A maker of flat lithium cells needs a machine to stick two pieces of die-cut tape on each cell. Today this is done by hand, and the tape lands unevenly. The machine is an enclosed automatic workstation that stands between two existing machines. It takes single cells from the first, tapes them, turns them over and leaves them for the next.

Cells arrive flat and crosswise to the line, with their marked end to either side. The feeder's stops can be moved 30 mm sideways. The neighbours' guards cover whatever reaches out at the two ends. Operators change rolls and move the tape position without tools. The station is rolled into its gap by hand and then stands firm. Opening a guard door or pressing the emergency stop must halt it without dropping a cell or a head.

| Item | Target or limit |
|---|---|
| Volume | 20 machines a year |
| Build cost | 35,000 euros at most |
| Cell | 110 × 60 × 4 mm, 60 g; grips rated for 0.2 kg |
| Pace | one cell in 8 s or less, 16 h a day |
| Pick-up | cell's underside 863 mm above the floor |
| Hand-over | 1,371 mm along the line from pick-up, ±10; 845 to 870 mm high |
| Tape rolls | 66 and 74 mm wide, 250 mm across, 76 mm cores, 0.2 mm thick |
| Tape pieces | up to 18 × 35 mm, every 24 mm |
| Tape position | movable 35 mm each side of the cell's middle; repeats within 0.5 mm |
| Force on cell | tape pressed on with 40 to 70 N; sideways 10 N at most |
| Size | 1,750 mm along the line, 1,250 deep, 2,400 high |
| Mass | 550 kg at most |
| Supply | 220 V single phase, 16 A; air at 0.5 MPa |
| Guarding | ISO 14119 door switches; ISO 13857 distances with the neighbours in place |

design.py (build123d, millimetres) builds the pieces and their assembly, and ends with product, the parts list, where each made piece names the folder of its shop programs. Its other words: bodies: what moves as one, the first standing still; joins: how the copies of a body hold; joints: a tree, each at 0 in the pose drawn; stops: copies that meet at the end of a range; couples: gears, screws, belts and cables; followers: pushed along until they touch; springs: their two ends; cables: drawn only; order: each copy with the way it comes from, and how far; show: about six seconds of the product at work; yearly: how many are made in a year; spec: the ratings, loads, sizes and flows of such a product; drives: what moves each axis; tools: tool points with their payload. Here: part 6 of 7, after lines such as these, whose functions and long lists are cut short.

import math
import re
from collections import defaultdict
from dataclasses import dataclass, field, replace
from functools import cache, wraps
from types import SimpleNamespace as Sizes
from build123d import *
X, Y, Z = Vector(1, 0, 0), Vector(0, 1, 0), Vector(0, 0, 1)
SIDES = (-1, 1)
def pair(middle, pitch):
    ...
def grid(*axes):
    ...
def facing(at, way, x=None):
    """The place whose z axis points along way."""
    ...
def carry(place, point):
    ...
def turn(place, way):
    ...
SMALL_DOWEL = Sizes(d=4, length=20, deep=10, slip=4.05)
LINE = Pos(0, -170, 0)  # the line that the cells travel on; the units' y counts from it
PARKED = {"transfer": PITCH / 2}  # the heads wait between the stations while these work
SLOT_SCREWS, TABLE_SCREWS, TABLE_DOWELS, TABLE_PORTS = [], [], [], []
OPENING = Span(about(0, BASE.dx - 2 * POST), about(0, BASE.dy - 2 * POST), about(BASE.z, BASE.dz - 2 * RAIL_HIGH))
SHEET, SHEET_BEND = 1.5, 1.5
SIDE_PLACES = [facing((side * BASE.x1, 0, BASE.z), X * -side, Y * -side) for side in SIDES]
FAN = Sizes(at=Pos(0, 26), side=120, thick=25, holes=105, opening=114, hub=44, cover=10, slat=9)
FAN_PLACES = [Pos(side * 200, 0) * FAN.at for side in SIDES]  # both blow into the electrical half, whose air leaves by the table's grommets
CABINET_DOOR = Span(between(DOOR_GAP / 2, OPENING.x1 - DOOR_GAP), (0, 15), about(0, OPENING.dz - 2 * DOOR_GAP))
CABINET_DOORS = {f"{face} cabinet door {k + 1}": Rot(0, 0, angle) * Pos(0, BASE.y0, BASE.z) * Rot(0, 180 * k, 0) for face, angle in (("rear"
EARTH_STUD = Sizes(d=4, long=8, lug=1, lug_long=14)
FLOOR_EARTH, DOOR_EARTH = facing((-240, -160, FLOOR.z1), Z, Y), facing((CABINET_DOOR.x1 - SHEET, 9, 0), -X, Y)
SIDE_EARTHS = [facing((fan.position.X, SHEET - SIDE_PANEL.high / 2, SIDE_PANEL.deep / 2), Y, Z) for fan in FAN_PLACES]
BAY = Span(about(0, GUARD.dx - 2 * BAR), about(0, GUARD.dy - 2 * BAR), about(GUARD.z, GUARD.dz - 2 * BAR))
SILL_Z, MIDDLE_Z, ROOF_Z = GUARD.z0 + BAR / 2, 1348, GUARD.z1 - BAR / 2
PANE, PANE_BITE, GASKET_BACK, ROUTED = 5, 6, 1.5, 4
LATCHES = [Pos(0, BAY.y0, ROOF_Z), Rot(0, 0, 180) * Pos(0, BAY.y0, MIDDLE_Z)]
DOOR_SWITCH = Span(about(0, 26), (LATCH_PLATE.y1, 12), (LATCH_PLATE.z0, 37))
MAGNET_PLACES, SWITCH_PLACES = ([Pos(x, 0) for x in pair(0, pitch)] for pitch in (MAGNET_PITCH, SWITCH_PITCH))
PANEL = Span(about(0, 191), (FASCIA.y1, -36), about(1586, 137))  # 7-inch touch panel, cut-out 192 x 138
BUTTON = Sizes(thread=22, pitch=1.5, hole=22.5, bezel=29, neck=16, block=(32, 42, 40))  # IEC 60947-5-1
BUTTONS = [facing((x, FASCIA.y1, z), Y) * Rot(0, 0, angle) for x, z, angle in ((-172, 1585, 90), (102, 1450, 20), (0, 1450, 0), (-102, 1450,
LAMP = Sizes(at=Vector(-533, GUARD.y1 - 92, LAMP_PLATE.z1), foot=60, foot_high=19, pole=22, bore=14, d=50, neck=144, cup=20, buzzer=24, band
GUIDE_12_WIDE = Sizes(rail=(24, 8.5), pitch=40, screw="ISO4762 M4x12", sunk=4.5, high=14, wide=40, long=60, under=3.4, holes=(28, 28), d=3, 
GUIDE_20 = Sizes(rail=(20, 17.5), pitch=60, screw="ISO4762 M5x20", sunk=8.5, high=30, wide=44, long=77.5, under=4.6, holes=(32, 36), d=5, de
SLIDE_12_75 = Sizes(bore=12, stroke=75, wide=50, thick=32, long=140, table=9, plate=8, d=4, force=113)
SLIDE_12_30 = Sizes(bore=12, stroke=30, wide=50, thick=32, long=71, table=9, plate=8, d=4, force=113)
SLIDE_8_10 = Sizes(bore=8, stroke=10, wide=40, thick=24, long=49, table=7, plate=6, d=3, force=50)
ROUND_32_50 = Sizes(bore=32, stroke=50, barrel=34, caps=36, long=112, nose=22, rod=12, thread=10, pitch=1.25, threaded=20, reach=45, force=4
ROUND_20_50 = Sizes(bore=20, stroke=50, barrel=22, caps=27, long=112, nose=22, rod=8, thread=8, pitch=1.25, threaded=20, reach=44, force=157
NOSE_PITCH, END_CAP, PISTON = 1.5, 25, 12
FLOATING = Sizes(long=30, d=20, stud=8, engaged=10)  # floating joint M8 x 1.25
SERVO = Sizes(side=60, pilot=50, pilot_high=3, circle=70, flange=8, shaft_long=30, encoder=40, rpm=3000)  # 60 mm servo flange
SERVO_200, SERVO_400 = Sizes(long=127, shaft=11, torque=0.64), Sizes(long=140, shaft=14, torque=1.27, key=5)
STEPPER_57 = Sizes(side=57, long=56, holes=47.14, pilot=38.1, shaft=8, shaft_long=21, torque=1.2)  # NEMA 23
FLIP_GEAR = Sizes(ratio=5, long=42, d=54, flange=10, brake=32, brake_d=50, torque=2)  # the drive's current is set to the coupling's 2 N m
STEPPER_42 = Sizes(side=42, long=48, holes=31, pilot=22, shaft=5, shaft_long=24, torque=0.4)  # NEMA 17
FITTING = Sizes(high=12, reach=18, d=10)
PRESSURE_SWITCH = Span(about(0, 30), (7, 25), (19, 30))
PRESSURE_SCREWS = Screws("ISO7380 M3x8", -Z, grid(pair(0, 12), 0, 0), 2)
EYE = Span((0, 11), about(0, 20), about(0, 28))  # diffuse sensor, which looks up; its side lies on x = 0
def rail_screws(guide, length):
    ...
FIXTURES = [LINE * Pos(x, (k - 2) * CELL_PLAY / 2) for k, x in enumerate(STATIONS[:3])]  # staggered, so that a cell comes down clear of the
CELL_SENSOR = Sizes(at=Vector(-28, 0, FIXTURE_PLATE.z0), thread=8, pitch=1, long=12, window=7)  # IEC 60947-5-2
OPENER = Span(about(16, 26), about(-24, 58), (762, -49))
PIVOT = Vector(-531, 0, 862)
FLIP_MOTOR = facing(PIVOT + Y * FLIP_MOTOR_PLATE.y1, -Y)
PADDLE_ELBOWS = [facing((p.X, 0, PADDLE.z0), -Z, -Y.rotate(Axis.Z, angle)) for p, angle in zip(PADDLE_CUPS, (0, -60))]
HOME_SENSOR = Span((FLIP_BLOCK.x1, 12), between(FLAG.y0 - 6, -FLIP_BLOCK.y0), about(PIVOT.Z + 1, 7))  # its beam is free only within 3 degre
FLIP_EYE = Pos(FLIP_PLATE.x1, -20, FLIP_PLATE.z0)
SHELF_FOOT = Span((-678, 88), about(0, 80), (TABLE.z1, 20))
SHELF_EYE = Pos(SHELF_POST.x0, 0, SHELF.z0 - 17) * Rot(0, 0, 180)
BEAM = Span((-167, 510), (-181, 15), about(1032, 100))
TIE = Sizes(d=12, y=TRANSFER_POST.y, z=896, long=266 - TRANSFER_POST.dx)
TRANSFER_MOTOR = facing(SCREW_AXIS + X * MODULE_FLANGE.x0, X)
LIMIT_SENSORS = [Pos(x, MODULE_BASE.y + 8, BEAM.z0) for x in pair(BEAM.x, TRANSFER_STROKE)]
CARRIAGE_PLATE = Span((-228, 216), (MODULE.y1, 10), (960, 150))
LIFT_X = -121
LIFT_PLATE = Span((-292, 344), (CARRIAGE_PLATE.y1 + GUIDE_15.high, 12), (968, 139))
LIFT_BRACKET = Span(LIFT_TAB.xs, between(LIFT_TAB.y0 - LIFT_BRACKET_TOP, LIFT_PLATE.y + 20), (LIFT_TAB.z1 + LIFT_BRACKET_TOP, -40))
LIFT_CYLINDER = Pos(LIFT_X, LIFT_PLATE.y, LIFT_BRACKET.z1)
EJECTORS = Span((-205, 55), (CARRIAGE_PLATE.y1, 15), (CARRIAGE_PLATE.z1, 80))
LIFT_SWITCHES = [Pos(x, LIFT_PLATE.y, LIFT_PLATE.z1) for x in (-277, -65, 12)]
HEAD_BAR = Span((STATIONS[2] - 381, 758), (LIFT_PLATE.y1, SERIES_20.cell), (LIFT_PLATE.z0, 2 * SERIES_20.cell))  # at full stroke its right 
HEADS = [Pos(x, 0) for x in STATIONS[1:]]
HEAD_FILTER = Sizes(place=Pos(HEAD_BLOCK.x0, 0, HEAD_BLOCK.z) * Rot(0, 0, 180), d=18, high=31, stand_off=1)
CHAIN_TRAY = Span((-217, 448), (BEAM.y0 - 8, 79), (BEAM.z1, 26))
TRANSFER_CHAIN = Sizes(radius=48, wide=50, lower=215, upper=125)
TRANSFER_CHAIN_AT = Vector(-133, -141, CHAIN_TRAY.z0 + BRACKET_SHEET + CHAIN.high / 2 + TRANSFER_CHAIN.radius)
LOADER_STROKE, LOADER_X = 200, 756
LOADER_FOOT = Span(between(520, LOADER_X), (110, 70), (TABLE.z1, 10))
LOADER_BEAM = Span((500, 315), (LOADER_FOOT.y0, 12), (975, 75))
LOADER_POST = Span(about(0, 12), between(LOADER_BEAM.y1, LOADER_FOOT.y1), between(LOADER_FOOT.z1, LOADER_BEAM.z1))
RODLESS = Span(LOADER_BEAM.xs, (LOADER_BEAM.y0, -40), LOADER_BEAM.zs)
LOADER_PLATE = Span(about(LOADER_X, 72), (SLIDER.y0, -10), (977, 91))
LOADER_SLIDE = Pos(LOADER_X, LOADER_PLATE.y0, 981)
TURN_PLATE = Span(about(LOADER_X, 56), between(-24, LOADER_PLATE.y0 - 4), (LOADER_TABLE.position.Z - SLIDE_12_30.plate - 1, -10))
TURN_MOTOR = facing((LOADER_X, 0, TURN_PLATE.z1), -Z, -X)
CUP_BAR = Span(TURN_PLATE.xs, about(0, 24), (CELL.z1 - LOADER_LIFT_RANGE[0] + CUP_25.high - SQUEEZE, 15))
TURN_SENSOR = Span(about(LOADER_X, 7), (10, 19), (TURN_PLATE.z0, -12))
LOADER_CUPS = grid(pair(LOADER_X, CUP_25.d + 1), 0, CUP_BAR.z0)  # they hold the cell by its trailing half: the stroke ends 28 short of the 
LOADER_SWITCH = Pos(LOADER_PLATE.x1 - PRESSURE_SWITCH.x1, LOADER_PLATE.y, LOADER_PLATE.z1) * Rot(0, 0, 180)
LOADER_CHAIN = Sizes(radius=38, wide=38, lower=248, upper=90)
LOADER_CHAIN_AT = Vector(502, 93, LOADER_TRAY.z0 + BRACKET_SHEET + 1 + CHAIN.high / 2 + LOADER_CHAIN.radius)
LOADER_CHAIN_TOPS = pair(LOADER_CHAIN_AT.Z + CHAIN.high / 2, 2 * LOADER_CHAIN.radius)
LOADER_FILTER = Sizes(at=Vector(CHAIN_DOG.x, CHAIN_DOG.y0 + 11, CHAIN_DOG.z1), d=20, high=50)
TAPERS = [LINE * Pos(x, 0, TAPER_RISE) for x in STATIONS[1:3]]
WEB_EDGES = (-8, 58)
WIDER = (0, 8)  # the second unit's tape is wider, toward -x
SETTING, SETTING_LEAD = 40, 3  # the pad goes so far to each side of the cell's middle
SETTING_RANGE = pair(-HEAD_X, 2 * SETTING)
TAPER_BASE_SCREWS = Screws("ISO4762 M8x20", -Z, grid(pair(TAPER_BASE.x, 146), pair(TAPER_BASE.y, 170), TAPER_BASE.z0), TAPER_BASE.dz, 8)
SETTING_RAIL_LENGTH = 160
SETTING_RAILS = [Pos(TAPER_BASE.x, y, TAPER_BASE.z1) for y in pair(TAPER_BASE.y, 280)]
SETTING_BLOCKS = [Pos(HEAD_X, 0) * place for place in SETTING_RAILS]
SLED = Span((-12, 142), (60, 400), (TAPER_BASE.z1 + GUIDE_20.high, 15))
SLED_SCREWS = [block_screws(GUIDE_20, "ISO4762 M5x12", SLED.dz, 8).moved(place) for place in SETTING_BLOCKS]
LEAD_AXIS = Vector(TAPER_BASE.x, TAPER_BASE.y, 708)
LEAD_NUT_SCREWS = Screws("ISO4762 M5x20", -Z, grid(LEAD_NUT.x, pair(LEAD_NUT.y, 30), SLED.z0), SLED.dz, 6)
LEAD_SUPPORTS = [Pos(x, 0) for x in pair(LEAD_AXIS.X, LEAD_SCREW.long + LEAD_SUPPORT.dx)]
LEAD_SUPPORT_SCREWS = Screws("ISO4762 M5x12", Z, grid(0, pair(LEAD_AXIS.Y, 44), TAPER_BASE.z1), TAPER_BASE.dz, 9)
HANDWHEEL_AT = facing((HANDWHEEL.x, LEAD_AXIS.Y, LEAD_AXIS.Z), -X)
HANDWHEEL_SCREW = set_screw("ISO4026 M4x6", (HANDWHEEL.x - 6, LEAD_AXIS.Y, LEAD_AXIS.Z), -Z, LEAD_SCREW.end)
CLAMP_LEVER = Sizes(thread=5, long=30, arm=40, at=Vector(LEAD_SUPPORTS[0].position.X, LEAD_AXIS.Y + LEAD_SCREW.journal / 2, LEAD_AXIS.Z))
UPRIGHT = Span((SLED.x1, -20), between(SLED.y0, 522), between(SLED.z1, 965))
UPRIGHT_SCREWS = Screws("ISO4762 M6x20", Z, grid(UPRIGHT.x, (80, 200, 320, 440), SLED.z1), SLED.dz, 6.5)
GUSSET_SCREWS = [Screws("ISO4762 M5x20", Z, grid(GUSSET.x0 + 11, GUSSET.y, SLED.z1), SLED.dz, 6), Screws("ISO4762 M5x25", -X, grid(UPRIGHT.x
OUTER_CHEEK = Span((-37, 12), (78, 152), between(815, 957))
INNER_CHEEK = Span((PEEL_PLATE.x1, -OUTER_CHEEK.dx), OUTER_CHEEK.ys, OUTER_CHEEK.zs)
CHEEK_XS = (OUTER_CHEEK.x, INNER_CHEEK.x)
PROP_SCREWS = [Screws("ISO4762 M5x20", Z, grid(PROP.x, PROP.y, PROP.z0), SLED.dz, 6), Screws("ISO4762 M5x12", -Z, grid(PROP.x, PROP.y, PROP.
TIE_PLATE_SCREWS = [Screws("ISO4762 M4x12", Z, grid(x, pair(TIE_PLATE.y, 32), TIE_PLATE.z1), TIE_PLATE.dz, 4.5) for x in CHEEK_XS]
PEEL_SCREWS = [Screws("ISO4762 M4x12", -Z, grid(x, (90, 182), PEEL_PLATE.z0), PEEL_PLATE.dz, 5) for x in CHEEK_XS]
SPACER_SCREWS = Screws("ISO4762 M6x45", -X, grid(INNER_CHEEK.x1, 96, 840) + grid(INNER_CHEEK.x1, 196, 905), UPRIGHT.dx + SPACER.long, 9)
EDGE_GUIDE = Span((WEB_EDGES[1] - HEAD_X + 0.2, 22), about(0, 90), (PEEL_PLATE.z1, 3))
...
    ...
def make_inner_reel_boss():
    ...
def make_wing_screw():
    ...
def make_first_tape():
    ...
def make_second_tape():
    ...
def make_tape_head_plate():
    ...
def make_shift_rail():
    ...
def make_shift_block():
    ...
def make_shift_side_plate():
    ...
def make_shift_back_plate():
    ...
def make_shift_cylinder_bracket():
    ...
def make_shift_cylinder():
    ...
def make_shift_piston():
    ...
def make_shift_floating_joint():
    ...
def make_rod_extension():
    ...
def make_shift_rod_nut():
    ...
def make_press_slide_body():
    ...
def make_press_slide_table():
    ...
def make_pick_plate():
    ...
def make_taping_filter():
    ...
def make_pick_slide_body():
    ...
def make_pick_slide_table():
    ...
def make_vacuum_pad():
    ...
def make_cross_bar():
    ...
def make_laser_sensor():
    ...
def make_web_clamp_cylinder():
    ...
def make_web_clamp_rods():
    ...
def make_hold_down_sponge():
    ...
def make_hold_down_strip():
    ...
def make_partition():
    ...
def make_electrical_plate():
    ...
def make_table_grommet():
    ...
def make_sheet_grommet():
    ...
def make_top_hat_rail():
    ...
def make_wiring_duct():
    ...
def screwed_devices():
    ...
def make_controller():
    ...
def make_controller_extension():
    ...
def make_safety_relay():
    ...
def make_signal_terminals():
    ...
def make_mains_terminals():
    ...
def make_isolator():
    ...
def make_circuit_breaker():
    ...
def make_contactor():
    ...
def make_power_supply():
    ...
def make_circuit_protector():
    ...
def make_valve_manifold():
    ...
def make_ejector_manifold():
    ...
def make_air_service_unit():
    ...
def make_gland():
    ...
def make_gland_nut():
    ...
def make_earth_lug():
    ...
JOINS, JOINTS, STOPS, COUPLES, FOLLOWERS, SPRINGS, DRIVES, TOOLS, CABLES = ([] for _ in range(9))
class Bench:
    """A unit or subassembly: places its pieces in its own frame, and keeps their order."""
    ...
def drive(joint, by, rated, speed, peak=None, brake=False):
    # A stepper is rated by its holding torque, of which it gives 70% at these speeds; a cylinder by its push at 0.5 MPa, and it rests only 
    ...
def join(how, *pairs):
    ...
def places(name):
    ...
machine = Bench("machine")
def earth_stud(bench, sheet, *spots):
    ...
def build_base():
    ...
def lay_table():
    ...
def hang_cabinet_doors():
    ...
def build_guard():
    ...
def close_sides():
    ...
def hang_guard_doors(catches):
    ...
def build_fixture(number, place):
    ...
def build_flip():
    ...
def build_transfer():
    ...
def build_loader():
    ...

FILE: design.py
def build_stage(unit, number):
    """Base, rails and lead screw, whose supports end the nut's travel."""
    sled, wheel = f"setting {number}", f"handwheel {number}"
    stage = unit.aside("stage", body="frame")
    stage.put(make_taping_base, None)
    stage.put(make_setting_rail, Z, *SETTING_RAILS, travel=10)
    stage.screw(*[rail_screws(GUIDE_20, SETTING_RAIL_LENGTH).moved(place) for place in SETTING_RAILS])
    stage.put(make_setting_block, X, *SETTING_BLOCKS, body=sled, travel=SETTING_RAIL_LENGTH)
    lead = stage.aside("lead screw")
    screw, nut = lead.step(None, lead.copy(make_lead_screw, facing(LEAD_AXIS, -X), wheel), lead.copy(make_lead_nut, body=sled))
    supports = [lead.put(make_lead_support, X * side, place, travel=50) for side, place in zip(SIDES, LEAD_SUPPORTS)]
    lead.put(make_handwheel, -X, HANDWHEEL_AT, body=wheel, travel=25)
    lead.screw(HANDWHEEL_SCREW, body=wheel)
    lever = lead.put(make_clamp_lever, Y, facing(CLAMP_LEVER.at, Y, -X), travel=35)
    stage.fit(lead, Z, travel=20)
    stage.screw(*[LEAD_SUPPORT_SCREWS.moved(place) for place in LEAD_SUPPORTS])
    turns = sorted(-360 * end / SETTING_LEAD for end in SETTING_RANGE)
    stage.joint(wheel, "hinge", "frame", LEAD_AXIS, X, turns, holds_by=[lever, screw])
    stage.joint(sled, "slide", "frame", LEAD_AXIS, X, SETTING_RANGE, [(nut, support) for support in supports])
    COUPLES.append({"follows": sled, "drive": wheel, "ratio": -SETTING_LEAD / 360, "between": [nut, screw], "unit": True})
    return stage


def build_cassette(unit, number):
    sled, feed, pinch, release = unit.body, f"tape feed {number}", f"pinch {number}", f"nip release {number}"
    cassette = unit.aside("cassette")
    cassette.put(make_cassette_tie_plate, None)
    outer = cassette.put(make_outer_cheek, Z, travel=10)
    cassette.screw(TIE_PLATE_SCREWS[0])
    _, race = cassette.bearing("6901", DRIVE_AXIS + X * OUTER_CHEEK.x1, X, sled, feed, travel=10)
    driver = cassette.put(make_drive_roller, X, facing(DRIVE_AXIS, X), body=feed, travel=15)
    join("press", (race, driver))
    for word, axis in {**IDLER_AXES, "pinch roller": PINCH_AXIS}.items():
        body, (holder, maker) = f"{word} {number}", (release, make_pinch_axle) if axis is PINCH_AXIS else (sled, make_roller_axle)
        roller = cassette.aside(word)
        shell = roller.put(make_guide_roller, None, facing(axis, X), body=body)
        first, _ = roller.bearing("688", axis + X * ROLLER.x0, -X, body, holder, travel=10)
        roller.put(maker, X, facing(axis, X), body=holder, travel=130)
        second, _ = roller.bearing("688", axis + X * ROLLER.x1, X, body, holder, travel=30)
        join("press", (first, shell), (second, shell))
        cassette.fit(roller, X, travel=25)
        if holder == release:
            cassette.joint(pinch, "slide", sled, axis + X * ROLLER.x, Z, (0, AXLE.lift + PINCH_BUSH.spare), [(shell, driver), (f"Pinch bush-{len(places('Pinch bush')) + 1}", outer)])  # it lies on the liner
            cassette.joint(release, "hinge", pinch, axis + X * ROLLER.x, X, (0, PINCH_CAM.swing))  # at 90 the cams stand on their flats; further on, the lever meets the peel plate
            COUPLES.append({"follows": body, "drive": feed, "between": [shell, driver], "friction": True})
        cassette.joint(body, "hinge", holder, axis + X * ROLLER.x, X)
    inner = cassette.put(make_inner_cheek, X, travel=100)
    cassette.screw(TIE_PLATE_SCREWS[1])
    for side, face, wall, maker, seat in zip(SIDES, (OUTER_CHEEK.x0, INNER_CHEEK.x1), (outer, inner), (make_release_lever, make_release_cam), PINCH_CAMS):
        pin = cassette.put(make_small_dowel, X * side, facing(CAM_PIN + X * (face - side * OUTER_CHEEK.dx), X * side), travel=SMALL_DOWEL.length)
        join("press", (pin, wall))
        cassette.put(make_pinch_bush, X * side, facing(PINCH_AXIS + X * face, X * -side), body=pinch, travel=25)
        cam = cassette.put(maker, X * side, Pos(seat), body=release, travel=15)
        cassette.screw(PINCH_CAM_SCREWS.moved(Pos(seat)), body=release)
    FOLLOWERS.append({"joint": pinch, "between": [cam, pin], "toward": -1})
    return cassette


def lay_peel_plate(unit, number):
    """It shuts the pinch springs in, and carries the web's guides."""
    for foot in grid(CHEEK_XS, PINCH_AXIS.Y, PINCH_AXIS.Z + PINCH_BUSH.d / 2):
        spring = unit.put(make_pinch_spring, Z, Pos(foot), travel=PINCH_SPRING.free)
        SPRINGS.append({"copy": spring, "from": [f"pinch {number}", unit.at(foot)], "to": [unit.body, unit.at(foot + Z * PINCH_SPRING.fitted)]})
    unit.put(make_peel_plate, Z, travel=40)
    unit.screw(*PEEL_SCREWS)
    unit.put(make_edge_guide, Z, EDGE_GUIDES[0], EDGE_GUIDES[1] * Pos(WIDER[number - 1], 0), travel=10)
    heads = [Pos(p + Z * EDGE_GUIDE.dz) for place in EDGE_GUIDES for p in EDGE_GUIDE_SCREWS.moved(place).points]
    unit.put(make_thumb_screw, Z, *heads, travel=EDGE_GUIDE_SCREWS.length + 1)


def drag(bench, middle, way, body):
    """A pad that a spring presses on the journal through that point; its plug sets the force."""
    foot = middle + way * (BRAKE_DRUM.d / 2 + BRAKE_PAD.long)
    pad = bench.put(make_brake_pad, way, facing(foot - way * BRAKE_PAD.long, way), body=body, travel=35)
    spring = bench.put(make_brake_spring, way, facing(foot, way), body=body, travel=30)
    SPRINGS.append({"copy": spring, "from": [body, bench.at(foot)], "to": [body, bench.at(foot + way * BRAKE_SPRING.fitted)]})
    bench.screw(BRAKE_PLUG.moved(facing(middle, way)), body=body)
    return pad


def build_rewind(unit, number, spindle):
    rewind, slip = f"rewind {number}", f"rewind slip {number}"
    place, middle = facing(REWIND_AXIS, X), REWIND_AXIS + X * REWIND_HUB.x
    hub = unit.aside("rewind drum", body=slip)
    drum = hub.put(make_rewind_drum, None, place)
    hub.put(make_rewind_flange, -X, place, travel=100)
    hub.screw(REWIND_FLANGE_SCREWS.moved(place))
    unit.fit(hub, -X, travel=110)
    unit.put(make_large_washer, -X, facing(REWIND_AXIS + X * REWIND.start, -X), body=rewind, travel=10)
    unit.screw(REWIND_END_SCREW.moved(place), body=rewind)
    pad = drag(unit, middle, Z, slip)
    join("clamp", (unit.put(make_liner_clasp, -X, place, body=slip, travel=90), drum))
    unit.joint(slip, "hinge", rewind, middle, -X, holds_by=[pad, spindle])

def build_feed(unit, number):
    sled, feed, rotor, rewind = unit.body, f"tape feed {number}", f"feed rotor {number}", f"rewind {number}"
    unit.joint(feed, "hinge", sled, DRIVE_AXIS + X * ROLLER.x, -X)
    unit.joint(rotor, "hinge", sled, FEED_MOTOR.position, -X)
    unit.joint(rewind, "hinge", sled, REWIND_AXIS + X * UPRIGHT.x, -X)
    unit.bearing("6901", DRIVE_AXIS + X * UPRIGHT.x0, -X, sled, feed, travel=10)
    unit.bearing("F6002", REWIND_AXIS + X * UPRIGHT.x0, -X, sled, rewind, travel=12)
    unit.bearing("F6002", REWIND_AXIS + X * UPRIGHT.x1, X, sled, rewind, travel=12)
    motor = unit.step(-X, unit.copy(make_feed_motor, FEED_MOTOR), unit.copy(make_feed_motor_rotor, FEED_MOTOR, rotor), travel=50)
    unit.put(make_motor_nut_plate, X, travel=30)
    unit.screw(FEED_MOTOR_SCREWS, room=SERVO_400.long)
    spindle = unit.put(make_rewind_spindle, -X, facing(REWIND_AXIS, X), body=rewind, travel=40)
    unit.put(make_spacer, -X, *[facing(p, X) for p in SPACER_SCREWS.points], travel=10)
    unit.fit(build_cassette(unit, number), -X, travel=60)
    unit.screw(SPACER_SCREWS, PROP_SCREWS[1])
    lay_peel_plate(unit, number)
    driver = unit.put(make_round_driver_pulley, X, facing(DRIVE_AXIS, X), body=feed, travel=40)
    driven = unit.put(make_rewind_pulley, X, facing(REWIND_AXIS, X), body=rewind, travel=20)
    for row, body in zip(ROUND_PULLEY_SCREWS, (feed, rewind)):
        unit.screw(row, body=body, room=ROUND_BELT.driver / 2)
    cord = unit.put(make_round_belt, None, Pos(DRIVE_AXIS + X * ROUND_BELT.x), in_place="wound")  # both belts are endless and are slipped over their pulleys
    small = unit.put(make_motor_pulley, X, facing(MOTOR_AXIS, X, Z), body=rotor, travel=25)
    large = unit.put(make_feed_pulley, X, facing(DRIVE_AXIS, X), body=feed, travel=20)
    unit.screw(MOTOR_PULLEY_SCREW, body=rotor, room=PULLEY.hub / 2)
    unit.screw(FEED_PULLEY_SCREW, body=feed, room=FEED_PULLEY.d / 2)
    belt = unit.put(make_timing_belt, None, Pos(DRIVE_AXIS + X * BELT.x), in_place="wound")
    COUPLES.append({"follows": rotor, "drive": feed, "between": [small, large], "belt": belt})
    COUPLES.append({"follows": rewind, "drive": feed, "between": [driven, driver], "belt": cord})
    ratio = FEED_PULLEY.teeth / MOTOR_PULLEY.teeth
    drive(feed, motor, round(ratio * SERVO_400.torque, 2), 6 * SERVO.rpm / ratio, round(3 * ratio * SERVO_400.torque, 1))
    unit.put(make_cover_standoff, X, *[facing((UPRIGHT.x1, p.Y, p.Z), X) for p in COVER_SCREWS.points], travel=15)
    unit.put(make_belt_cover, X, COVER_AT, travel=45)
    unit.screw(COVER_SCREWS)
    build_rewind(unit, number, spindle)


def build_reel(unit, number):
    sled, reel = unit.body, f"reel {number}"
    arm = unit.aside("reel")
    arm.put(make_reel_arm, None)
    arm.bearing("F6801", REEL_AXIS + X * REEL_ARM.x0, -X, sled, reel, travel=10)
    arm.put(make_reel_spindle, -X, facing(REEL_AXIS, X), body=reel, travel=40)
    drum = arm.put(make_brake_drum, X, facing(REEL_AXIS + X * REEL_ARM.x, X), body=reel, travel=30)
    arm.bearing("F6801", REEL_AXIS + X * REEL_ARM.x1, X, sled, reel, travel=15)
    arm.put(make_lock_nut_m12, X, facing(REEL_AXIS + X * REEL_FACES[1], X), body=reel, travel=15)
    pads = [drag(arm, REEL_AXIS + X * REEL_ARM.x, Y * side, sled) for side in SIDES]
    for side, face, boss in ((1, REEL.faces[1], make_inner_reel_boss), (-1, REEL.faces[0] - WIDER[number - 1], make_outer_reel_boss)):
        place = facing(REEL_AXIS + X * face, X * side, Z)
        flange = arm.aside(boss.piece.name.lower(), place, reel)
        flange.put(boss, None)
        flange.put(make_reel_flange, -Z, travel=10)
        flange.put(make_reel_core, -Z, travel=10)
        flange.screw(REEL_SCREWS)
        for spot in GRIPPERS:
            flange.put(make_core_gripper, turn(spot, Z), spot, travel=GRIPPER.long + 2)
        arm.fit(flange, -X, travel=face - REEL_SPINDLE.start + 30)
        if side > 0:
            arm.screw(REEL_SET_SCREW.moved(place), body=reel, room=REEL.boss / 2)
        else:
            arm.put(make_wing_screw, Z, Pos(REEL_WING_SCREW.moved(place).points[0]), body=reel, travel=35)
    arm.joint(reel, "hinge", sled, REEL_AXIS + X * REEL_ARM.x, -X, holds_by=[pads[0], drum])
    return arm


def build_tape_head(unit, number):
    sled = unit.body
    shift, press, pick, clamp = (f"{word} {number}" for word in ("head shift", "head press", "head pick", "web clamp"))
    head = unit.aside("head")
    head.put(make_tape_head_plate, None)
    head.put(make_shift_rail, -X, SHIFT_RAIL, travel=10)
    head.screw(rail_screws(GUIDE_12_WIDE, SHIFT_RAIL_LENGTH).moved(SHIFT_RAIL))
    sensor, holder = head.aside("sensor"), head.aside("web clamp")
    sensor.put(make_laser_sensor, None)
    clamp_cylinder = holder.step(None, holder.copy(make_web_clamp_cylinder), holder.copy(make_web_clamp_rods, body=clamp))
    strip = holder.put(make_hold_down_strip, -Z, body=clamp, travel=10)
    join("glue", (holder.put(make_hold_down_sponge, -Z, body=clamp, travel=10), strip))
    holder.screw(CLAMP_FOOT_SCREWS, body=clamp)
    for bench, place in ((sensor, SENSOR_BAR), (holder, CLAMP_BAR)):
        bench.put(make_cross_bar, Y, place, travel=10)
        bench.screw(CROSS_BAR_FRONT_SCREWS.moved(place))
        head.fit(bench, -X, travel=10)
        head.screw(CROSS_BAR_SCREWS.moved(place))

    carriage = head.aside("carriage", body=shift)
    carriage.put(make_shift_side_plate, None)
    carriage.put(make_shift_back_plate, -X, travel=10)
    carriage.put(make_shift_block, X, SHIFT_BLOCK, travel=10)
    long_slide = carriage.step(-Y, carriage.copy(make_press_slide_body, PRESS_SLIDE), carriage.copy(make_press_slide_table, PRESS_SLIDE, press), travel=10)
    carriage.screw(SHIFT_BACK_SCREWS, SHIFT_SIDE_SCREWS, PRESS_SLIDE_SCREWS)
    carriage.put(make_shift_floating_joint, Y, SHIFT_JOINT, travel=15)
    carriage.put(make_rod_extension, Y, SHIFT_JOINT * Pos(0, 0, FLOATING.long), travel=15)
    picker = head.aside("picker", body=press)
    picker.put(make_pick_plate, None)
    short_slide = picker.step(-Y, picker.copy(make_pick_slide_body, PICK_SLIDE), picker.copy(make_pick_slide_table, PICK_SLIDE, pick), travel=10)
    picker.screw(PICK_SLIDE_SCREWS)
    pad = picker.put(make_vacuum_pad, -Z, body=pick, travel=10)
    picker.screw(PAD_SCREWS, body=pick)
    picker.put(make_elbow_fitting, -X, facing(PAD_GALLERY.at, -X, Z), body=pick, travel=10)
    carriage.fit(picker, -Y, travel=10)
    carriage.screw(PICK_PLATE_SCREWS, body=press)
    head.fit(carriage, -Y, travel=SHIFT_RAIL_LENGTH)
    head.put(make_shift_cylinder_bracket, Y, travel=10)
    head.screw(SHIFT_BRACKET_SCREWS)
    ram = head.aside("shift cylinder")
    cylinder = ram.step(None, ram.copy(make_shift_cylinder, SHIFT_CYLINDER), ram.copy(make_shift_piston, SHIFT_CYLINDER, shift))
    ram.put(make_shift_rod_nut, -Y, SHIFT_JOINT * Pos(0, 0, FLOATING.long + ROD_EXTENSION.long), body=shift, travel=ROUND_20_50.threaded)
    head.fit(ram, Y, travel=110)

    head.joint(shift, "slide", sled, SHIFT_BLOCK.position, -Y, (0, ROUND_20_50.stroke), [cylinder], after=PARKED)
    head.joint(press, "slide", shift, PRESS_SLIDE.position, -Z, (0, SLIDE_12_75.stroke), [long_slide], after={**PARKED, shift: ROUND_20_50.stroke})
    head.joint(pick, "slide", press, PICK_SLIDE.position, -Z, (0, SLIDE_8_10.stroke), [short_slide])
    head.joint(clamp, "slide", sled, WEB_CLAMP.middle, -Z, (0, WEB_CLAMP_SIZES.stroke), [clamp_cylinder])
    drive(shift, cylinder, ROUND_20_50.force, 300)
    drive(press, long_slide, SLIDE_12_75.force, 300)
    drive(pick, short_slide, SLIDE_8_10.force, 100)
    drive(clamp, clamp_cylinder, WEB_CLAMP_SIZES.force, 100)
    TOOLS.append({"on": pad, "at": head.at(PAD.x, PAD.y, PAD.z0), "payload_kg": 0.2})
    return head


def build_taper(number, place):
    """The sled is screwed to its stage while a driver still reaches it from above; the rest is built onto its upright."""
    unit = Bench(f"taping unit {number}", place, f"setting {number}")
    machine.fit(build_stage(unit, number), Z, travel=20)
    machine.screw(TAPER_BASE_SCREWS.moved(place))
    stand = unit.aside("stand")
    stand.put(make_taping_sled, None)
    stand.put(make_taping_upright, Z, travel=10)
    stand.put(make_gusset, -X, travel=10)
    stand.put(make_cassette_post, Z, travel=10)
    stand.screw(UPRIGHT_SCREWS, *GUSSET_SCREWS, PROP_SCREWS[0])
    unit.fit(stand, Z, travel=20)
    unit.screw(*SLED_SCREWS, LEAD_NUT_SCREWS)
    build_feed(unit, number)
    unit.fit(build_tape_head(unit, number), Z, travel=40)
    unit.screw(HEAD_PLATE_SCREWS)
    unit.put(make_taping_filter, X, TAPER_FILTER.place, travel=10)
    unit.put(make_pressure_switch, Z, TAPER_SWITCH, travel=10)
    unit.screw(PRESSURE_SCREWS.moved(TAPER_SWITCH))
    unit.fit(build_reel(unit, number), Z, travel=50)
    unit.screw(REEL_ARM_SCREWS)
    unit.put((make_first_tape, make_second_tape)[number - 1], None, Pos(REEL_AXIS + X * WEB_EDGES[1]), in_place="threaded")
    machine.steps += unit.steps


def clinch(bench, sheet, *rows):
    for row in rows:
        nuts = bench.put(make_clinch_nut_m6, row.way, *[facing(p + row.way * SHEET, row.way) for p in row.points], travel=10)
        join("press", *[(nut, sheet) for nut in nuts])


def earth_screw(bench, word, room=10):
    bench.put(make_earth_lug, turn(EARTH_LUGS[word], Z), EARTH_LUGS[word], travel=room)
    bench.screw(EARTH_SCREWS[word], room=room)


def build_controls():
    plate = Bench("electrical plate")
    plate.put(make_electrical_plate, None)
    rows = ((make_controller, make_controller_extension, make_safety_relay, make_signal_terminals),
            (make_circuit_breaker, make_mains_terminals, make_contactor, make_circuit_protector, make_power_supply))
    for k, (place, makers) in enumerate(zip(DIN_RAILS, rows), 1):
        row = plate.aside(f"row {k}")
        rail = row.put(make_top_hat_rail, None, place)
        join("snap", *[(row.put(maker, -Y, spot, travel=20), rail) for maker in makers for spot in (CONTACTORS if maker is make_contactor else [Location()])])
        plate.fit(row, -Y, travel=20)
        plate.screw(DIN_RAIL_SCREWS.moved(place))
    for maker, span, spots in screwed_devices():
        plate.put(maker, -Y, *spots, travel=20)
        plate.screw(*[ear_screws(span).moved(place) for place in spots])
    plate.put(make_wiring_duct, -Y, travel=20)
    plate.screw(DUCT_SCREWS)
    earth_screw(plate, "plate")

    wall = Bench("partition")
    sheet = wall.put(make_partition, None)
    clinch(wall, sheet, GEAR_PLATE_SCREWS, *AIR_SCREWS.values())
    earth_stud(wall, sheet, *PARTITION_EARTHS)
    join("snap", *[(ring, sheet) for ring in wall.put(make_sheet_grommet, -Y, *[facing(p, -Y) for p in PARTITION_PORTS], travel=15)])
    for maker, row in zip((make_valve_manifold, make_ejector_manifold, make_air_service_unit), AIR_SCREWS.values()):
        wall.put(maker, Y, travel=40)
        wall.screw(row)
    wall.put(make_spacer, -Y, *[facing(p, -Y) for p in GEAR_PLATE_SCREWS.points], travel=10)
    wall.fit(plate, -Y, travel=20)
    wall.screw(GEAR_PLATE_SCREWS)

    earth_screw(machine, "frame")
    machine.put(make_isolator, Y, travel=60)
    machine.screw(ISOLATOR_SCREWS)
    machine.put(make_gland, -Z, *map(Pos, GLANDS), travel=20)
    machine.put(make_gland_nut, Z, *[Pos(p + Z * SHEET) for p in GLANDS], travel=20)
    machine.fit(wall, Z, travel=PARTITION.dz + 10)
    machine.screw(PARTITION_SCREWS[0])


def dress_table():
    earth_screw(machine, "table", 100)
    machine.screw(PARTITION_SCREWS[1], room=100)
    join("snap", *[(ring, "Table-1") for ring in machine.put(make_table_grommet, Z, *map(Pos, TABLE_PORTS), travel=30)])


class Lead:
    """A cable or tube, laid from corner to corner in a unit's frame."""

    def __init__(self, kind, start, frame=Location(), body="frame"):
        self.kind, self.frame, self.body, self.last, self.corners = kind, frame, body, Vector(start), []
        self.to()

    def to(self, point=None, *, x=None, y=None, z=None, on=None):
        """The next corner; on: the body that carries the lead from there."""
        self.body = on or self.body
        self.last = Vector(*[old if new is None else new for old, new in zip(Vector(point or self.last), (x, y, z))])
        self.corners.append((self.body, carry(self.frame, self.last)))
        return self

    def down(self, port, z=None):
        """Goes to a free lane of a grommet, and through the table into the cabinet."""
        spot = lane(carry(self.frame, port), Y)
        self.frame, self.last = Location(), self.corners[-1][1]
        return self.to(x=spot.X, y=spot.Y, z=z, on="frame").to(z=LOFT[0] + len(CABLES) * 7 % (LOFT[1] - LOFT[0]))

    def through(self, port):
        """The same for a lead that hangs above the grommet."""
        return self.down(port, LOW_RUN)

    def round(self, middle, radius, side, body):
        """Follows a chain's bend from its upper (1) or lower (-1) run to the other one, which that body carries."""
        reach = radius * math.tan(math.pi / 8)
        for k, (x, z) in enumerate(((reach, radius), (radius, reach), (radius, -reach), (reach, -radius))):
            self.to(x=middle.X - x, z=middle.Z + side * z, on=body if k == 2 else None)
        return self

    def plug(self, socket):
        """Runs under the table, through the partition if need be, and down into a socket."""
        socket = Vector(socket)
        if (self.last.Y - PARTITION.y0) * (socket.Y - PARTITION.y0) < 0:
            spot = lane(min(LEAD_PORTS if socket.Y < PARTITION.y0 else AIR_PORTS, key=lambda port: abs(port.X - self.last.X)), Z)
            ahead = Y * math.copysign(1, socket.Y - spot.Y)
            self.corners.pop()
            self.to(z=spot.Z).to(spot - ahead * 20).to(spot + ahead * (165 + len(CABLES) * 7 % 40)).to(x=socket.X, z=socket.Z + 70)
        self.to(x=socket.X, y=socket.Y).end(socket)

    def end(self, point=None, **words):
        self.to(point, **words)
        d, finish = self.kind
        points = [p for _, p in self.corners]
        ways = [(b - a).normalized() for a, b in zip(points, points[1:])]
        through = [(self.corners[0][0], points[0], ways[0])]
        for (body, corner), before, after in zip(self.corners[1:], ways, ways[1:]):
            back = LEAD_BEND * d * math.tan(math.radians(before.get_angle(after)) / 2)
            through += [(body, corner - before * back, before), (body, corner + after * back, after)] if back > 1 else [(body, corner, after)]
        through.append((self.body, points[-1], ways[-1]))
        CABLES.append({"d": d, "finish": finish, "through": [[body, [round(v, 2) for v in p], [round(v, 4) for v in way]] for body, p, way in through]})


LANES_TAKEN = defaultdict(int)


def lane(port, other):
    key = tuple(round(v) for v in port)
    k = LANES_TAKEN[key]
    LANES_TAKEN[key] += 1
    return port + (X * (k % 3 - 1) + other * (k // 3 - 1)) * LANE


def top(span, x=0, y=0):
    return Vector(span.x + x, span.y + y, span.z1)


def front(span, z=0, x=0):
    """A plug on a device's face."""
    return Vector(span.x + x, span.y0 - 8 * (span.y1 == GEAR_PLATE.y0), span.z + z * span.dz / 4)


terminals = (top(SIGNAL_TERMINALS, x, 4) for x in range(-87, 90, 5))
valves = ([top(MANIFOLD, (k + 0.5 - VALVES.count / 2) * VALVES.pitch, y) for y in (0, 20)] for k in range(VALVES.count))
ejectors = (top(VACUUM_BLOCK, (k - 1.5) * VALVES.pitch, 10) for k in range(4))


def wire_cabinet():
    Lead(MAINS, GLANDS[0] - Z * 70).to(z=ISOLATOR.z).end(ISOLATOR_SLEEVES[0])  # cord and hose go on to the building's supply, and are cut off under the floor
    feed, first = front(BREAKER, 1, -9), CONTACTORS[0].position.X
    Lead(MAINS, ISOLATOR_SLEEVES[1]).to(y=OPENING.y1).to(MAINS_PORTS[0] + Y * 60).to(y=FEED_DRIVE.y0 - 80).to(x=feed.X, z=feed.Z).end(feed)
    drives = [(TRANSFER_DRIVE, 0), *[(FEED_DRIVE, place.position.X) for place in FEED_DRIVES], *[(STEPPER_DRIVE, place.position.X) for place in STEPPER_DRIVES]]
    links = [(POWER, front(BREAKER, -1, 9), front(LINE_FILTER, -1)), (POWER, front(LINE_FILTER, 1), front(MAINS_TERMINALS, 1)),
             (POWER, front(MAINS_TERMINALS, 0, 16), front(CONTACTOR, -1, first)), (POWER, front(CONTACTOR, 1, first), front(CONTACTOR, -1)),
             (POWER, front(MAINS_TERMINALS, -1, -16), front(SUPPLY, -1)), (POWER, front(SUPPLY, 1), front(PROTECTOR, -1)),
             (MULTICORE, front(PROTECTOR, 1), front(SIGNAL_TERMINALS, -1)), (MULTICORE, front(SIGNAL_TERMINALS, 1), front(PLC, 1, 60)),
             (MULTICORE, front(SIGNAL_TERMINALS, 0, -25), front(PLC_EXTENSION)), (SIGNAL, front(SIGNAL_TERMINALS, -1, -50), front(SAFETY_RELAY, -0.5)),
             (SIGNAL, front(SAFETY_RELAY, -1, 5), front(CONTACTOR, 0, 15)), (SIGNAL, front(SAFETY_RELAY, 0, 5), front(CONTACTOR, 0, first + 15))]
    links += [(POWER, front(CONTACTOR, 1, 15 * k - 15), front(span, -1, x)) for k, (span, x) in enumerate(drives[:3])]
    links += [(SIGNAL, front(SAFETY_RELAY, k - 1, -5), front(span, -1, x)) for k, (span, x) in enumerate(drives[3:])]
    links += [(SIGNAL, front(PLC, 1, 12 * k - 70), front(span, 1, x)) for k, (span, x) in enumerate(drives[::-1])]
    for k, (kind, start, end) in enumerate(links):
        Lead(kind, start).to(y=FEED_DRIVE.y0 - 36 - k % 6 * 7).to(x=end.X, z=end.Z).end(end)
    for place, fan in zip(SIDE_PLACES, FAN_PLACES):
        hub = carry(place * fan, Z * (SHEET + FAN.thick))
        Lead(SIGNAL, hub).to(x=0.93 * hub.X).to(z=LOFT[0] - 10).plug(next(terminals))
    Lead(HOSE, GLANDS[1] - Z * 70).to(z=AIR_UNIT.z).end(x=AIR_UNIT.x0)
    Lead(HOSE, (AIR_UNIT.x1, AIR_UNIT.y, AIR_UNIT.z)).end(x=MANIFOLD.x0)
    Lead(HOSE, (AIR_UNIT.x + 32, AIR_UNIT.y, AIR_UNIT.z0)).to(z=MANIFOLD.z0 - 50).to(x=VACUUM_BLOCK.x).end(z=VACUUM_BLOCK.z0)  # ahead of the dump valve, to the ejectors alone: the cups keep their cells
    coils = [(SIGNAL, top(AIR_UNIT, 47) + Z * 30, top(SAFETY_RELAY, 6, -20)), *[(MULTICORE, top(span, 6 - span.dx / 2, 20), next(terminals)) for span in (MANIFOLD, VACUUM_BLOCK)]]
    for kind, coil, source in coils:
        Lead(kind, coil).to(z=coil.Z + 30).to(y=coil.Y + 80, z=coil.Z + 60).to(z=LOFT[0]).plug(source)


def wire_earths():
    ways = (front(MAINS_TERMINALS, z, x) for x in (-54, -44, -34, 34, 44, 54) for z in (-0.7, 0.7))

    def barrel(place, beyond=0):
        return carry(place, (EARTH_STUD.lug_long + beyond, 0, 3))

    def start(place, body="frame"):
        return Lead(EARTH, barrel(place), body=body).to(barrel(place, 30))

    def home(lead):
        way = next(ways)
        lead.to(y=-190 - len(CABLES) % 6 * 6, on="frame").to(x=way.X, z=way.Z).end(way)

    home(Lead(EARTH, front(BREAKER, 1, -9) - Y * 15))  # the cord's own earth core, which the isolator passes on
    panels = [start(place * spot).to(z=LOWER_ROW).to(x=0.8 * place.position.X, y=-260) for place, spot in zip(SIDE_PLACES, SIDE_EARTHS)]
    doors = [start(place * DOOR_EARTH, name).to(carry(place, (CABINET_DOOR.x1 - 60, 70, 0)) - Z * 100) for name, place in CABINET_DOORS.items()]
    for lead in (panels[0], doors[1], start(PARTITION_EARTHS[0]), start(FLOOR_EARTH).to(z=260), start(EARTH_LUGS["guard"]).down(FLIP_PORT),
                 start(EARTH_LUGS["frame"]), start(EARTH_LUGS["table"]).to(z=LOFT[0]).to(y=-250, z=500), start(EARTH_LUGS["plate"]), doors[0], panels[1]):
        home(lead)
    for lead, spot in zip(doors[2:], PARTITION_EARTHS[1:]):
        lead.to(barrel(spot, 30), on="frame").end(barrel(spot))


def wire_guard():
    corner, rail = Vector(BAY.x0 + 5, BAY.y1 - 8, LOW_RUN), BAY.y1 - 60
    emergency, start, stop, reset = (carry(place, (8, 0, -PANE - BUTTON.block[2])) for place in BUTTONS)
    rear, fore = ([carry(latch * place, (-side * DOOR_SWITCH.x1, DOOR_SWITCH.y, DOOR_SWITCH.z)) for side, place in zip(SIDES, SWITCH_PLACES)] for latch in LATCHES)
    gland = Z * 6  # a door switch has two: both channels go in and out
    for first, second in (fore, rear):
        Lead(SIGNAL, first + gland).end(second + gland)
    leads = [(Lead(MULTICORE, (-61, PANEL.y0 + 7, PANEL.z0 + 46)).to(z=PANEL.z0 - 30).to(y=rail + 10, z=MIDDLE_Z + 60).to(z=MIDDLE_Z + 12), top(PLC)),
             (Lead(SIGNAL, emergency).to(y=rail).to(x=-70).to(z=MIDDLE_Z + 6), top(SAFETY_RELAY, 0, -10)),
             (Lead(SIGNAL, reset).to(y=rail).to(z=MIDDLE_Z + 1), top(SAFETY_RELAY, -6, -20)),
             (Lead(SIGNAL, stop).to(y=rail).to(z=MIDDLE_Z - 4), next(terminals)), (Lead(SIGNAL, start).to(y=rail).to(z=MIDDLE_Z - 9), next(terminals)),
             (Lead(SIGNAL, fore[1] - gland).to(x=fore[1].X + 25).to(y=rail, z=MIDDLE_Z - 14), top(SAFETY_RELAY, 0, 10))]
    for k, (lead, socket) in enumerate(leads):
        lead.to(x=corner.X + 5.5 * k, y=corner.Y).to(z=LOW_RUN).down(GUARD_PORT).plug(socket)
    Lead(SIGNAL, rear[0] - gland).to(x=rear[0].X + 25).to(y=BAY.y0 + 45, z=BAY.z1 - 10).to(x=corner.X).to(y=corner.Y - 8).to(z=LOW_RUN).down(GUARD_PORT).plug(top(SAFETY_RELAY, 0, 30))
    Lead(MULTICORE, LAMP.at + Z * LAMP.neck).to(z=BAY.z1 - 22).to(x=corner.X + 8, y=corner.Y - 9).to(z=LOW_RUN).down(GUARD_PORT).plug(next(terminals))

def wire_fixtures():
    for place in FIXTURES:
        for z, valve in zip(pair(OPENER.z - 6, 20), next(valves)):
            Lead(PILOT, (OPENER.x0, OPENER.y1 - 5, z), place).to(x=-80).down(FIXTURE_PORT).plug(valve)
        Lead(SIGNAL, (OPENER.x, OPENER.y1, OPENER.z - 4), place).to(y=OPENER.y1 + 17).to(x=-85).down(FIXTURE_PORT).plug(next(terminals))
        Lead(SIGNAL, CELL_SENSOR.at - Z * 22, place).to(z=770).to(y=12, z=745).to(z=LOW_RUN - 12).to(x=-80).down(FIXTURE_PORT).plug(next(terminals))


def wire_flip():
    socket = carry(FLIP_MOTOR, (0, -STEPPER_57.side / 2 - 5, 7.5 - STEPPER_57.long - FLIP_GEAR.long))
    Lead(POWER, socket, LINE).to(z=LOW_RUN).to(x=-400).down(FLIP_PORT - LINE.position).plug(top(STEPPER_DRIVE, -5, -15))
    brake = carry(FLIP_MOTOR, (0, -FLIP_GEAR.brake_d / 2, -FLIP_GEAR.long - STEPPER_57.long - FLIP_GEAR.brake / 2))
    Lead(SIGNAL, brake, LINE).to(z=LOW_RUN).to(x=-380).down(FLIP_PORT - LINE.position).plug(top(STEPPER_DRIVE, -5, 10))
    for place in (FLIP_EYE, SHELF_EYE):
        eye = carry(place, (EYE.x, 0, EYE.z0 - 9))
        lead = Lead(SIGNAL, eye, LINE).to(z=LOW_RUN)
        if place is SHELF_EYE:  # under the pane, beside the shelf's foot
            lead.to(y=SHELF_FOOT.y1 + 12, z=SHELF_FOOT.z1 - 3).to(x=-450).to(x=-400, z=LOW_RUN)
        lead.down(FLIP_PORT - LINE.position).plug(next(terminals))
    Lead(SIGNAL, (HOME_SENSOR.x1 - 4, HOME_SENSOR.y0 + 4, HOME_SENSOR.z0), LINE).to(z=LOW_RUN).to(x=-400).down(FLIP_PORT - LINE.position).plug(next(terminals))
    for k, elbow in enumerate(PADDLE_ELBOWS):  # both tubes leave the paddle within 70 of the pivot, and so turn inside the pane
        lead = Lead(VACUUM, carry(elbow, (FITTING.reach - 10, 0, FITTING.high)), LINE, "flip")
        if k:
            lead.to(carry(elbow, (64, 0, FITTING.high)))
        lead.to(y=-95 - 10 * k).to(x=PIVOT.X, z=PIVOT.Z - 7 * k).to(y=-160 - 10 * k)
        lead.to(z=LOW_RUN, on="frame").to(x=-400).down(FLIP_PORT - LINE.position).plug(top(VACUUM_BLOCK, 1.5 * VALVES.pitch, 20 * k))


def wire_transfer():
    port = TRANSFER_PORT - LINE.position
    for kind, z, y in ((ENCODER, 10, -30), (POWER, 53, 10)):
        plug = carry(TRANSFER_MOTOR, (0, -SERVO.side / 2 - 24, z - SERVO_200.long))
        lead = Lead(kind, plug, LINE).to(z=plug.Z - 34).to(x=plug.X + 60, y=BEAM.y1 + y / 5, z=BEAM.z0 - 14).to(x=port.X - 15)
        lead.to(z=TIE.z - 40).through(port).plug(top(TRANSFER_DRIVE, -5, y))
    for place in LIMIT_SENSORS:
        Lead(SIGNAL, place.position + Vector(0, -7, -3.5), LINE).to(y=BEAM.y).to(x=port.X + place.position.X / 20).to(z=TIE.z - 40).through(port).plug(next(terminals))
    c, at = TRANSFER_CHAIN, TRANSFER_CHAIN_AT
    leads = [(Lead(kind, top(EJECTORS, side * 7), LINE, "transfer").to(z=EJECTORS.z1 + 30 - 4 * side).to(x=-60, y=CARRIAGE_PLATE.y0 - 4).to(x=0, y=CARRIAGE_PLATE.y1 + 10 - 6 * side, z=at.Z + c.radius), source)
             for side, kind, source in ((1, MULTICORE, next(terminals)), (-1, AIR, top(VACUUM_BLOCK, VACUUM_BLOCK.dx / 2 - 6)))]
    # The lift's two tubes come from the valve manifold, behind the dump valve
    for k, (z, valve) in enumerate(zip(pair(LIFT_BRACKET.z1 + ROUND_32_50.long / 2, ROUND_32_50.long - END_CAP), next(valves))):
        lead = Lead(AIR, (LIFT_X, LIFT_PLATE.y + ROUND_32_50.caps / 2 + FITTING.high, z), LINE, "transfer")
        leads.append((lead.to(y=-10).to(x=LIFT_X + 45, z=EJECTORS.z1 + 25 + 8 * k), valve))
    for k, (lead, source) in enumerate(leads):
        lead.to(x=32 + 8 * k).to(y=at.Y + 12 - 8 * k, z=at.Z + c.radius).round(at, c.radius, 1, "frame").to(x=at.X + c.lower + 35).to(z=CHAIN_TRAY.z1 + 40)
        lead.to(x=port.X - 12 + 8 * k, y=port.Y + 12 - 5 * k).to(z=TIE.z - 40).through(port).plug(source)
    reeds = LIFT_CYLINDER.position + Vector(-ROUND_32_50.barrel / 2, 0, ROUND_32_50.long - END_CAP - 12)
    Lead(SIGNAL, reeds, LINE, "transfer").to(x=EJECTORS.x, y=EJECTORS.y).end(top(EJECTORS))
    for k, (head, switch) in enumerate(zip(HEADS[::-1], LIFT_SWITCHES)):
        inlet = carry(head * HEAD_FILTER.place, (HEAD_FILTER.stand_off + HEAD_FILTER.d / 2, 0, 5))
        under, over = (carry(switch, (0, PRESSURE_SWITCH.y, z)) for z in (PRESSURE_SWITCH.z0, PRESSURE_SWITCH.z1))
        outlet = Vector(EJECTORS.x0 + 7 + 14 * k, EJECTORS.y1, EJECTORS.z0 + 25)
        Lead(VACUUM, outlet, LINE, "transfer").to(y=HEAD_BAR.y1 + 7 * k).to(z=1070 - 7 * k).to(x=under.X + 8, on="lift").end(y=under.Y + 6, z=under.Z)
        Lead(VACUUM, under - X * 8, LINE, "lift").to(z=1030 + 7 * k).to(x=inlet.X).to(y=0, z=HEAD_BAR.z1).end(inlet)  # along the head bar, clear of the tape heads
        Lead(SIGNAL, top(EJECTORS, (-21, 18, 24)[k]), LINE, "transfer").to(z=EJECTORS.z1 + 20).to(y=-6 + 5 * k, z=EJECTORS.z1 + 10).to(x=over.X).to(y=over.Y, on="lift").end(over)


def wire_loader():
    port, air_port = LOADER_PORT - LINE.position, LOADER_AIR_PORT - LINE.position
    for z, valve in zip(pair(RODLESS.z - 15, 16), next(valves)):
        Lead(PILOT, (RODLESS.x0, RODLESS.y1 - 8, z), LINE).to(x=RODLESS.x0 - 20).to(y=LOADER_POST.y + z - RODLESS.z + 15).to(x=526).to(z=LOW_RUN).down(air_port).plug(valve)
    Lead(SIGNAL, (RODLESS.x0 + 10, RODLESS.y1 - 8, RODLESS.z0), LINE).to(z=RODLESS.z0 - 10).to(x=536, y=LOADER_POST.y0 - 4, z=RODLESS.z0 - 30).to(z=LOW_RUN + 16).down(port).plug(next(terminals))
    c, at, head = LOADER_CHAIN, LOADER_CHAIN_AT, "loader traverse"
    crest, turning = LOADER_CHAIN_TOPS[0] + 36, LOADER_PLATE.x1 - 2
    inlet, outlet = (LOADER_FILTER.at + Vector(side * 14, 0, LOADER_FILTER.high - 10) for side in SIDES)
    backs = [carry(LOADER_SWITCH, (x, PRESSURE_SWITCH.y0 - 2, z)) for x, z in ((10, 42), (0, 19), (-10, 38))]
    behind, over_slide = LOADER_PLATE.y1 + 14, LOADER_SLIDE.position + Z * SLIDE_12_30.long
    socket = carry(TURN_MOTOR, (0, -STEPPER_42.side / 2 - 2.5, 4 - STEPPER_42.long))
    leads = [(Lead(SIGNAL, socket, LINE, "loader lift").to(z=crest, on=head).to(y=behind), port, top(STEPPER_DRIVE, STEPPER_DRIVES[1].position.X - 5, -15)),
             (Lead(SIGNAL, (TURN_SENSOR.x1, TURN_SENSOR.y1 - 4, TURN_SENSOR.z0 + 3), LINE, "loader lift").to(x=turning).to(z=1030).to(x=LOADER_X, y=8, z=1062, on=head).to(z=crest - 4).to(y=behind),
              port, next(terminals)),
             (Lead(SIGNAL, over_slide - Y * 20, LINE, head).to(z=crest - 8).to(y=behind), port, next(terminals)),
             *[(Lead(PILOT, over_slide - Y * y, LINE, head).to(z=crest - under).to(y=behind), air_port, valve) for y, under, valve in zip((7, 12), (16, 12), next(valves))],
             (Lead(SIGNAL, backs[0], LINE, head).to(y=behind), port, next(terminals)), (Lead(THIN_VACUUM, backs[2], LINE, head).to(y=behind - 8), air_port, next(ejectors))]
    for k, (lead, grommet, source) in enumerate(leads):
        y, radius = at.Y + 5 * (k // 2 - 1.5), c.radius + 5 * (k % 2 - 0.5)
        lead.to(x=turning, y=y).to(z=at.Z - radius).round(at, radius, -1, "frame").to(x=at.X + c.upper + 12).to(y=LOADER_FOOT.y + 5 * k)
        lead.to(x=600 - 4 * k, z=LOADER_BEAM.z1).to(z=LOW_RUN + 50).to(x=570, y=LOADER_FOOT.y0 - 8 if grommet is port else LOADER_FOOT.y1 + 8, z=LOW_RUN + 8 - 5 * k).to(x=520).down(grommet).plug(source)
    Lead(THIN_VACUUM, outlet, LINE, head).to(x=backs[1].X).to(y=behind).to(z=backs[1].Z).end(backs[1])
    for cup in LOADER_CUPS:
        lead = Lead(THIN_VACUUM, inlet, LINE, head).to(x=LOADER_PLATE.x0 - 20).to(z=1085).to(x=LOADER_PLATE.x0 + 2, z=1060).to(z=TURN_PLATE.z0 - 22, on="loader lift")
        lead.to(x=cup.X, y=62, z=CUP_BAR.z + 1, on="loader turn").end(y=CUP_BAR.y1 + 10)


def wire_taper(number, place):
    sled, shift, press, pick = (f"{word} {number}" for word in ("setting", "head shift", "head press", "head pick"))
    for kind, z, y in ((ENCODER, 10, -30), (POWER, 53, 10)):
        plug = carry(FEED_MOTOR, (0, -SERVO.side / 2 - 24, z - SERVO_400.long))
        Lead(kind, plug, place, sled).to(y=plug.Y + 10).to(y=plug.Y + 45, z=SLED.z1 + 20).to(y=SLED.y1 - 20).to(y=SLED.y1 + 40, z=plug.Z + 20).down(TAPER_PORT).plug(top(FEED_DRIVE, FEED_DRIVES[number - 1].position.X - 5, y))
    runs = (Vector(80 + 7 * (k % 4), 370, 985 + 7 * (k // 4)) for k in range(12))

    def home(lead, grommet, socket):
        """Along the upright's inner side to the table."""
        run = next(runs)
        lead.to(run, on=sled).to(y=470, z=run.Z - 20).to(y=500, z=run.Z - 110).down(grommet).plug(socket)

    Lead(SIGNAL, carry(TAPER_SWITCH, (0, PRESSURE_SWITCH.y, PRESSURE_SWITCH.z1)), place, sled).to(z=1040).to(x=100, y=440).to(y=500, z=870).down(TAPER_PORT).plug(next(terminals))
    for z, valve in zip(pair(ROUND_20_50.long / 2, ROUND_20_50.long - END_CAP), next(valves)):
        home(Lead(PILOT, carry(SHIFT_CYLINDER, (0, ROUND_20_50.caps / 2 + FITTING.high, z)), place, sled).to(z=1008), TAPER_AIR_PORT, valve)
    home(Lead(SIGNAL, carry(SHIFT_CYLINDER, (0, ROUND_20_50.barrel / 2, ROUND_20_50.long / 2)), place, sled).to(z=1008), TAPER_PORT, next(terminals))
    for z, valve in zip(pair(WEB_CLAMP.z1 - 12, 10), next(valves)):
        home(Lead(PILOT, (WEB_CLAMP.x1, WEB_CLAMP.y, z), place, sled).to(x=70).to(y=215).to(x=90, y=260, z=z - 15), TAPER_AIR_PORT, valve)
    sockets = [(PILOT, shift, PRESS_SLIDE, SLIDE_12_75, z, valve, TAPER_AIR_PORT) for z, valve in zip((30, 60), next(valves))]
    sockets += [(PILOT, press, PICK_SLIDE, SLIDE_8_10, z, valve, TAPER_AIR_PORT) for z, valve in zip((34, 42), next(valves))]
    sockets += [(SIGNAL, shift, PRESS_SLIDE, SLIDE_12_75, 45, next(terminals), TAPER_PORT), (SIGNAL, press, PICK_SLIDE, SLIDE_8_10, 26, next(terminals), TAPER_PORT)]
    for k, (kind, body, slide, size, z, socket, grommet) in enumerate(sockets):
        lead = Lead(kind, carry(slide, (-size.wide / 2, -12, z)), place, body).to(x=-25 - 5 * k).to(y=135, z=1075, on=shift)
        home(lead.to(y=240 + 6 * k, z=1022, on=sled).to(x=40, y=280 + 6 * k).to(x=88, y=300 + 6 * k), grommet, socket)
    home(Lead(SIGNAL, (LASER.x0, LASER.y, LASER.z1 - 8), place, sled).to(x=-20).to(y=270, z=1000).to(x=80), TAPER_PORT, next(terminals))
    bowl = carry(TAPER_FILTER.place, (TAPER_FILTER.stand_off + TAPER_FILTER.d / 2, 0, 0))
    gauge = carry(TAPER_SWITCH, (PRESSURE_SWITCH.x1, PRESSURE_SWITCH.y, PRESSURE_SWITCH.z))
    lead = Lead(VACUUM, PAD_GALLERY.at + Vector(-FITTING.high, 0, 8), place, pick).to(z=PAD.z1 + 18).to(y=PAD.y0 - 3, z=PAD.z1 + 36).to(z=1030, on=press).to(y=PAD.y + 3, z=1075)
    lead.to(x=bowl.X, z=1030, on=shift).to(y=bowl.Y, on=sled).end(bowl + Z * 10)
    Lead(VACUUM, bowl + Y * (TAPER_FILTER.d / 2 - 1), place, sled).to(y=330).to(x=gauge.X + 28, y=380, z=gauge.Z).to(y=gauge.Y).end(gauge)
    Lead(VACUUM, gauge - X * PRESSURE_SWITCH.dx, place, sled).to(x=76).to(z=940).to(y=480, z=860).down(TAPER_AIR_PORT).plug(next(ejectors))


def wire_stop():
    """From the safety relay's instant contact to the stop inputs of the servo drives, one after the other."""
    start = front(SAFETY_RELAY, 1)
    for span, x in ((FEED_DRIVE, FEED_DRIVES[1].position.X), (FEED_DRIVE, 0), (TRANSFER_DRIVE, 0)):
        end = front(span, 1.4, x + 3)
        Lead(SIGNAL, start).to(y=FEED_DRIVE.y0 - 88).to(x=end.X, z=end.Z).end(end)
        start = end - X * 6


def both(joint, value):
    return {f"{joint} {number}": value for number in (1, 2)}


def openers(value, *numbers):
    return {f"fixture opener {number}": value for number in numbers}


build_base()
build_controls()
lay_table()
dress_table()
for station in enumerate(FIXTURES, 1):
    build_fixture(*station)
build_flip()
build_transfer()
for number in (2, 1):
    build_taper(number, TAPERS[number - 1])
build_loader()
hang_guard_doors(build_guard())
close_sides()
hang_cabinet_doors()
wire_cabinet()
wire_earths()
wire_guard()
wire_fixtures()
wire_flip()
wire_transfer()
wire_loader()
for station in enumerate(TAPERS, 1):
    wire_taper(*station)
wire_stop()

if __name__ == "__main__":
    assembly = Compound(children=[
        *[place * make_slot_nut_40_m8() for place in places("Slot nut 40 M8")],  # Slot nut 40 M8
        *[place * make_slot_nut_40_m6() for place in places("Slot nut 40 M6")],  # Slot nut 40 M6
        *[place * make_slot_nut_40_m5() for place in places("Slot nut 40 M5")],  # Slot nut 40 M5
        *[place * make_slot_nut_40_m4() for place in places("Slot nut 40 M4")],  # Slot nut 40 M4
        *[place * make_slot_nut_30_m4() for place in places("Slot nut 30 M4")],  # Slot nut 30 M4
        *[place * make_slot_nut_30_m5() for place in places("Slot nut 30 M5")],  # Slot nut 30 M5
        *[place * make_slot_nut_20_m4() for place in places("Slot nut 20 M4")],  # Slot nut 20 M4
        *[place * make_dowel() for place in places("Dowel")],  # Dowel
        *[place * make_small_dowel() for place in places("Small dowel")],  # Small dowel
        *[place * make_base_post() for place in places("Base post")],  # Base post
        *[place * make_base_long_rail() for place in places("Base long rail")],  # Base long rail
        *[place * make_base_switch_rail() for place in places("Base switch rail")],  # Base switch rail
        *[place * make_base_side_rail() for place in places("Base side rail")],  # Base side rail
        *[place * make_corner_bracket() for place in places("Corner bracket")],  # Corner bracket
        *[place * make_corner_plate_right() for place in places("Corner plate right")],  # Corner plate right
        *[place * make_corner_plate_left() for place in places("Corner plate left")],  # Corner plate left
        *[place * make_castor_plate() for place in places("Castor plate")],  # Castor plate
        *[place * make_castor_fork() for place in places("Castor fork")],  # Castor fork
        *[place * make_castor_wheel() for place in places("Castor wheel")],  # Castor wheel
        *[place * make_levelling_foot() for place in places("Levelling foot")],  # Levelling foot
        *[place * make_nut_m16() for place in places("Nut M16")],  # Nut M16
        *[place * make_clinch_nut_m6() for place in places("Clinch nut M6")],  # Clinch nut M6
        *[place * make_table() for place in places("Table")],  # Table
        *[place * make_cabinet_floor() for place in places("Cabinet floor")],  # Cabinet floor
        *[place * make_side_panel_left() for place in places("Side panel left")],  # Side panel left
        *[place * make_side_panel_right() for place in places("Side panel right")],  # Side panel right
        *[place * make_fan() for place in places("Fan")],  # Fan
        *[place * make_fan_cover() for place in places("Fan cover")],  # Fan cover
        *[place * make_cabinet_door() for place in places("Cabinet door")],  # Cabinet door
        *[place * make_cabinet_hinge_frame_leaf() for place in places("Cabinet hinge frame leaf")],  # Cabinet hinge frame leaf
        *[place * make_cabinet_hinge_door_leaf() for place in places("Cabinet hinge door leaf")],  # Cabinet hinge door leaf
        *[place * make_cabinet_pull() for place in places("Cabinet pull")],  # Cabinet pull
        *[place * make_cabinet_catch() for place in places("Cabinet catch")],  # Cabinet catch
        *[place * make_guard_post() for place in places("Guard post")],  # Guard post
        *[place * make_guard_long_rail() for place in places("Guard long rail")],  # Guard long rail
        *[place * make_guard_side_rail() for place in places("Guard side rail")],  # Guard side rail
        *[place * make_guard_short_sill() for place in places("Guard short sill")],  # Guard short sill
        *[place * make_guard_long_sill() for place in places("Guard long sill")],  # Guard long sill
        *[place * make_left_pane() for place in places("Left pane")],  # Left pane
        *[place * make_right_pane() for place in places("Right pane")],  # Right pane
        *[place * make_gate_cover() for place in places("Gate cover")],  # Gate cover
        *[place * make_fascia() for place in places("Fascia")],  # Fascia
        *[place * make_roof() for place in places("Roof")],  # Roof
        *[place * make_side_gasket() for place in places("Side gasket")],  # Side gasket
        *[place * make_fascia_gasket() for place in places("Fascia gasket")],  # Fascia gasket
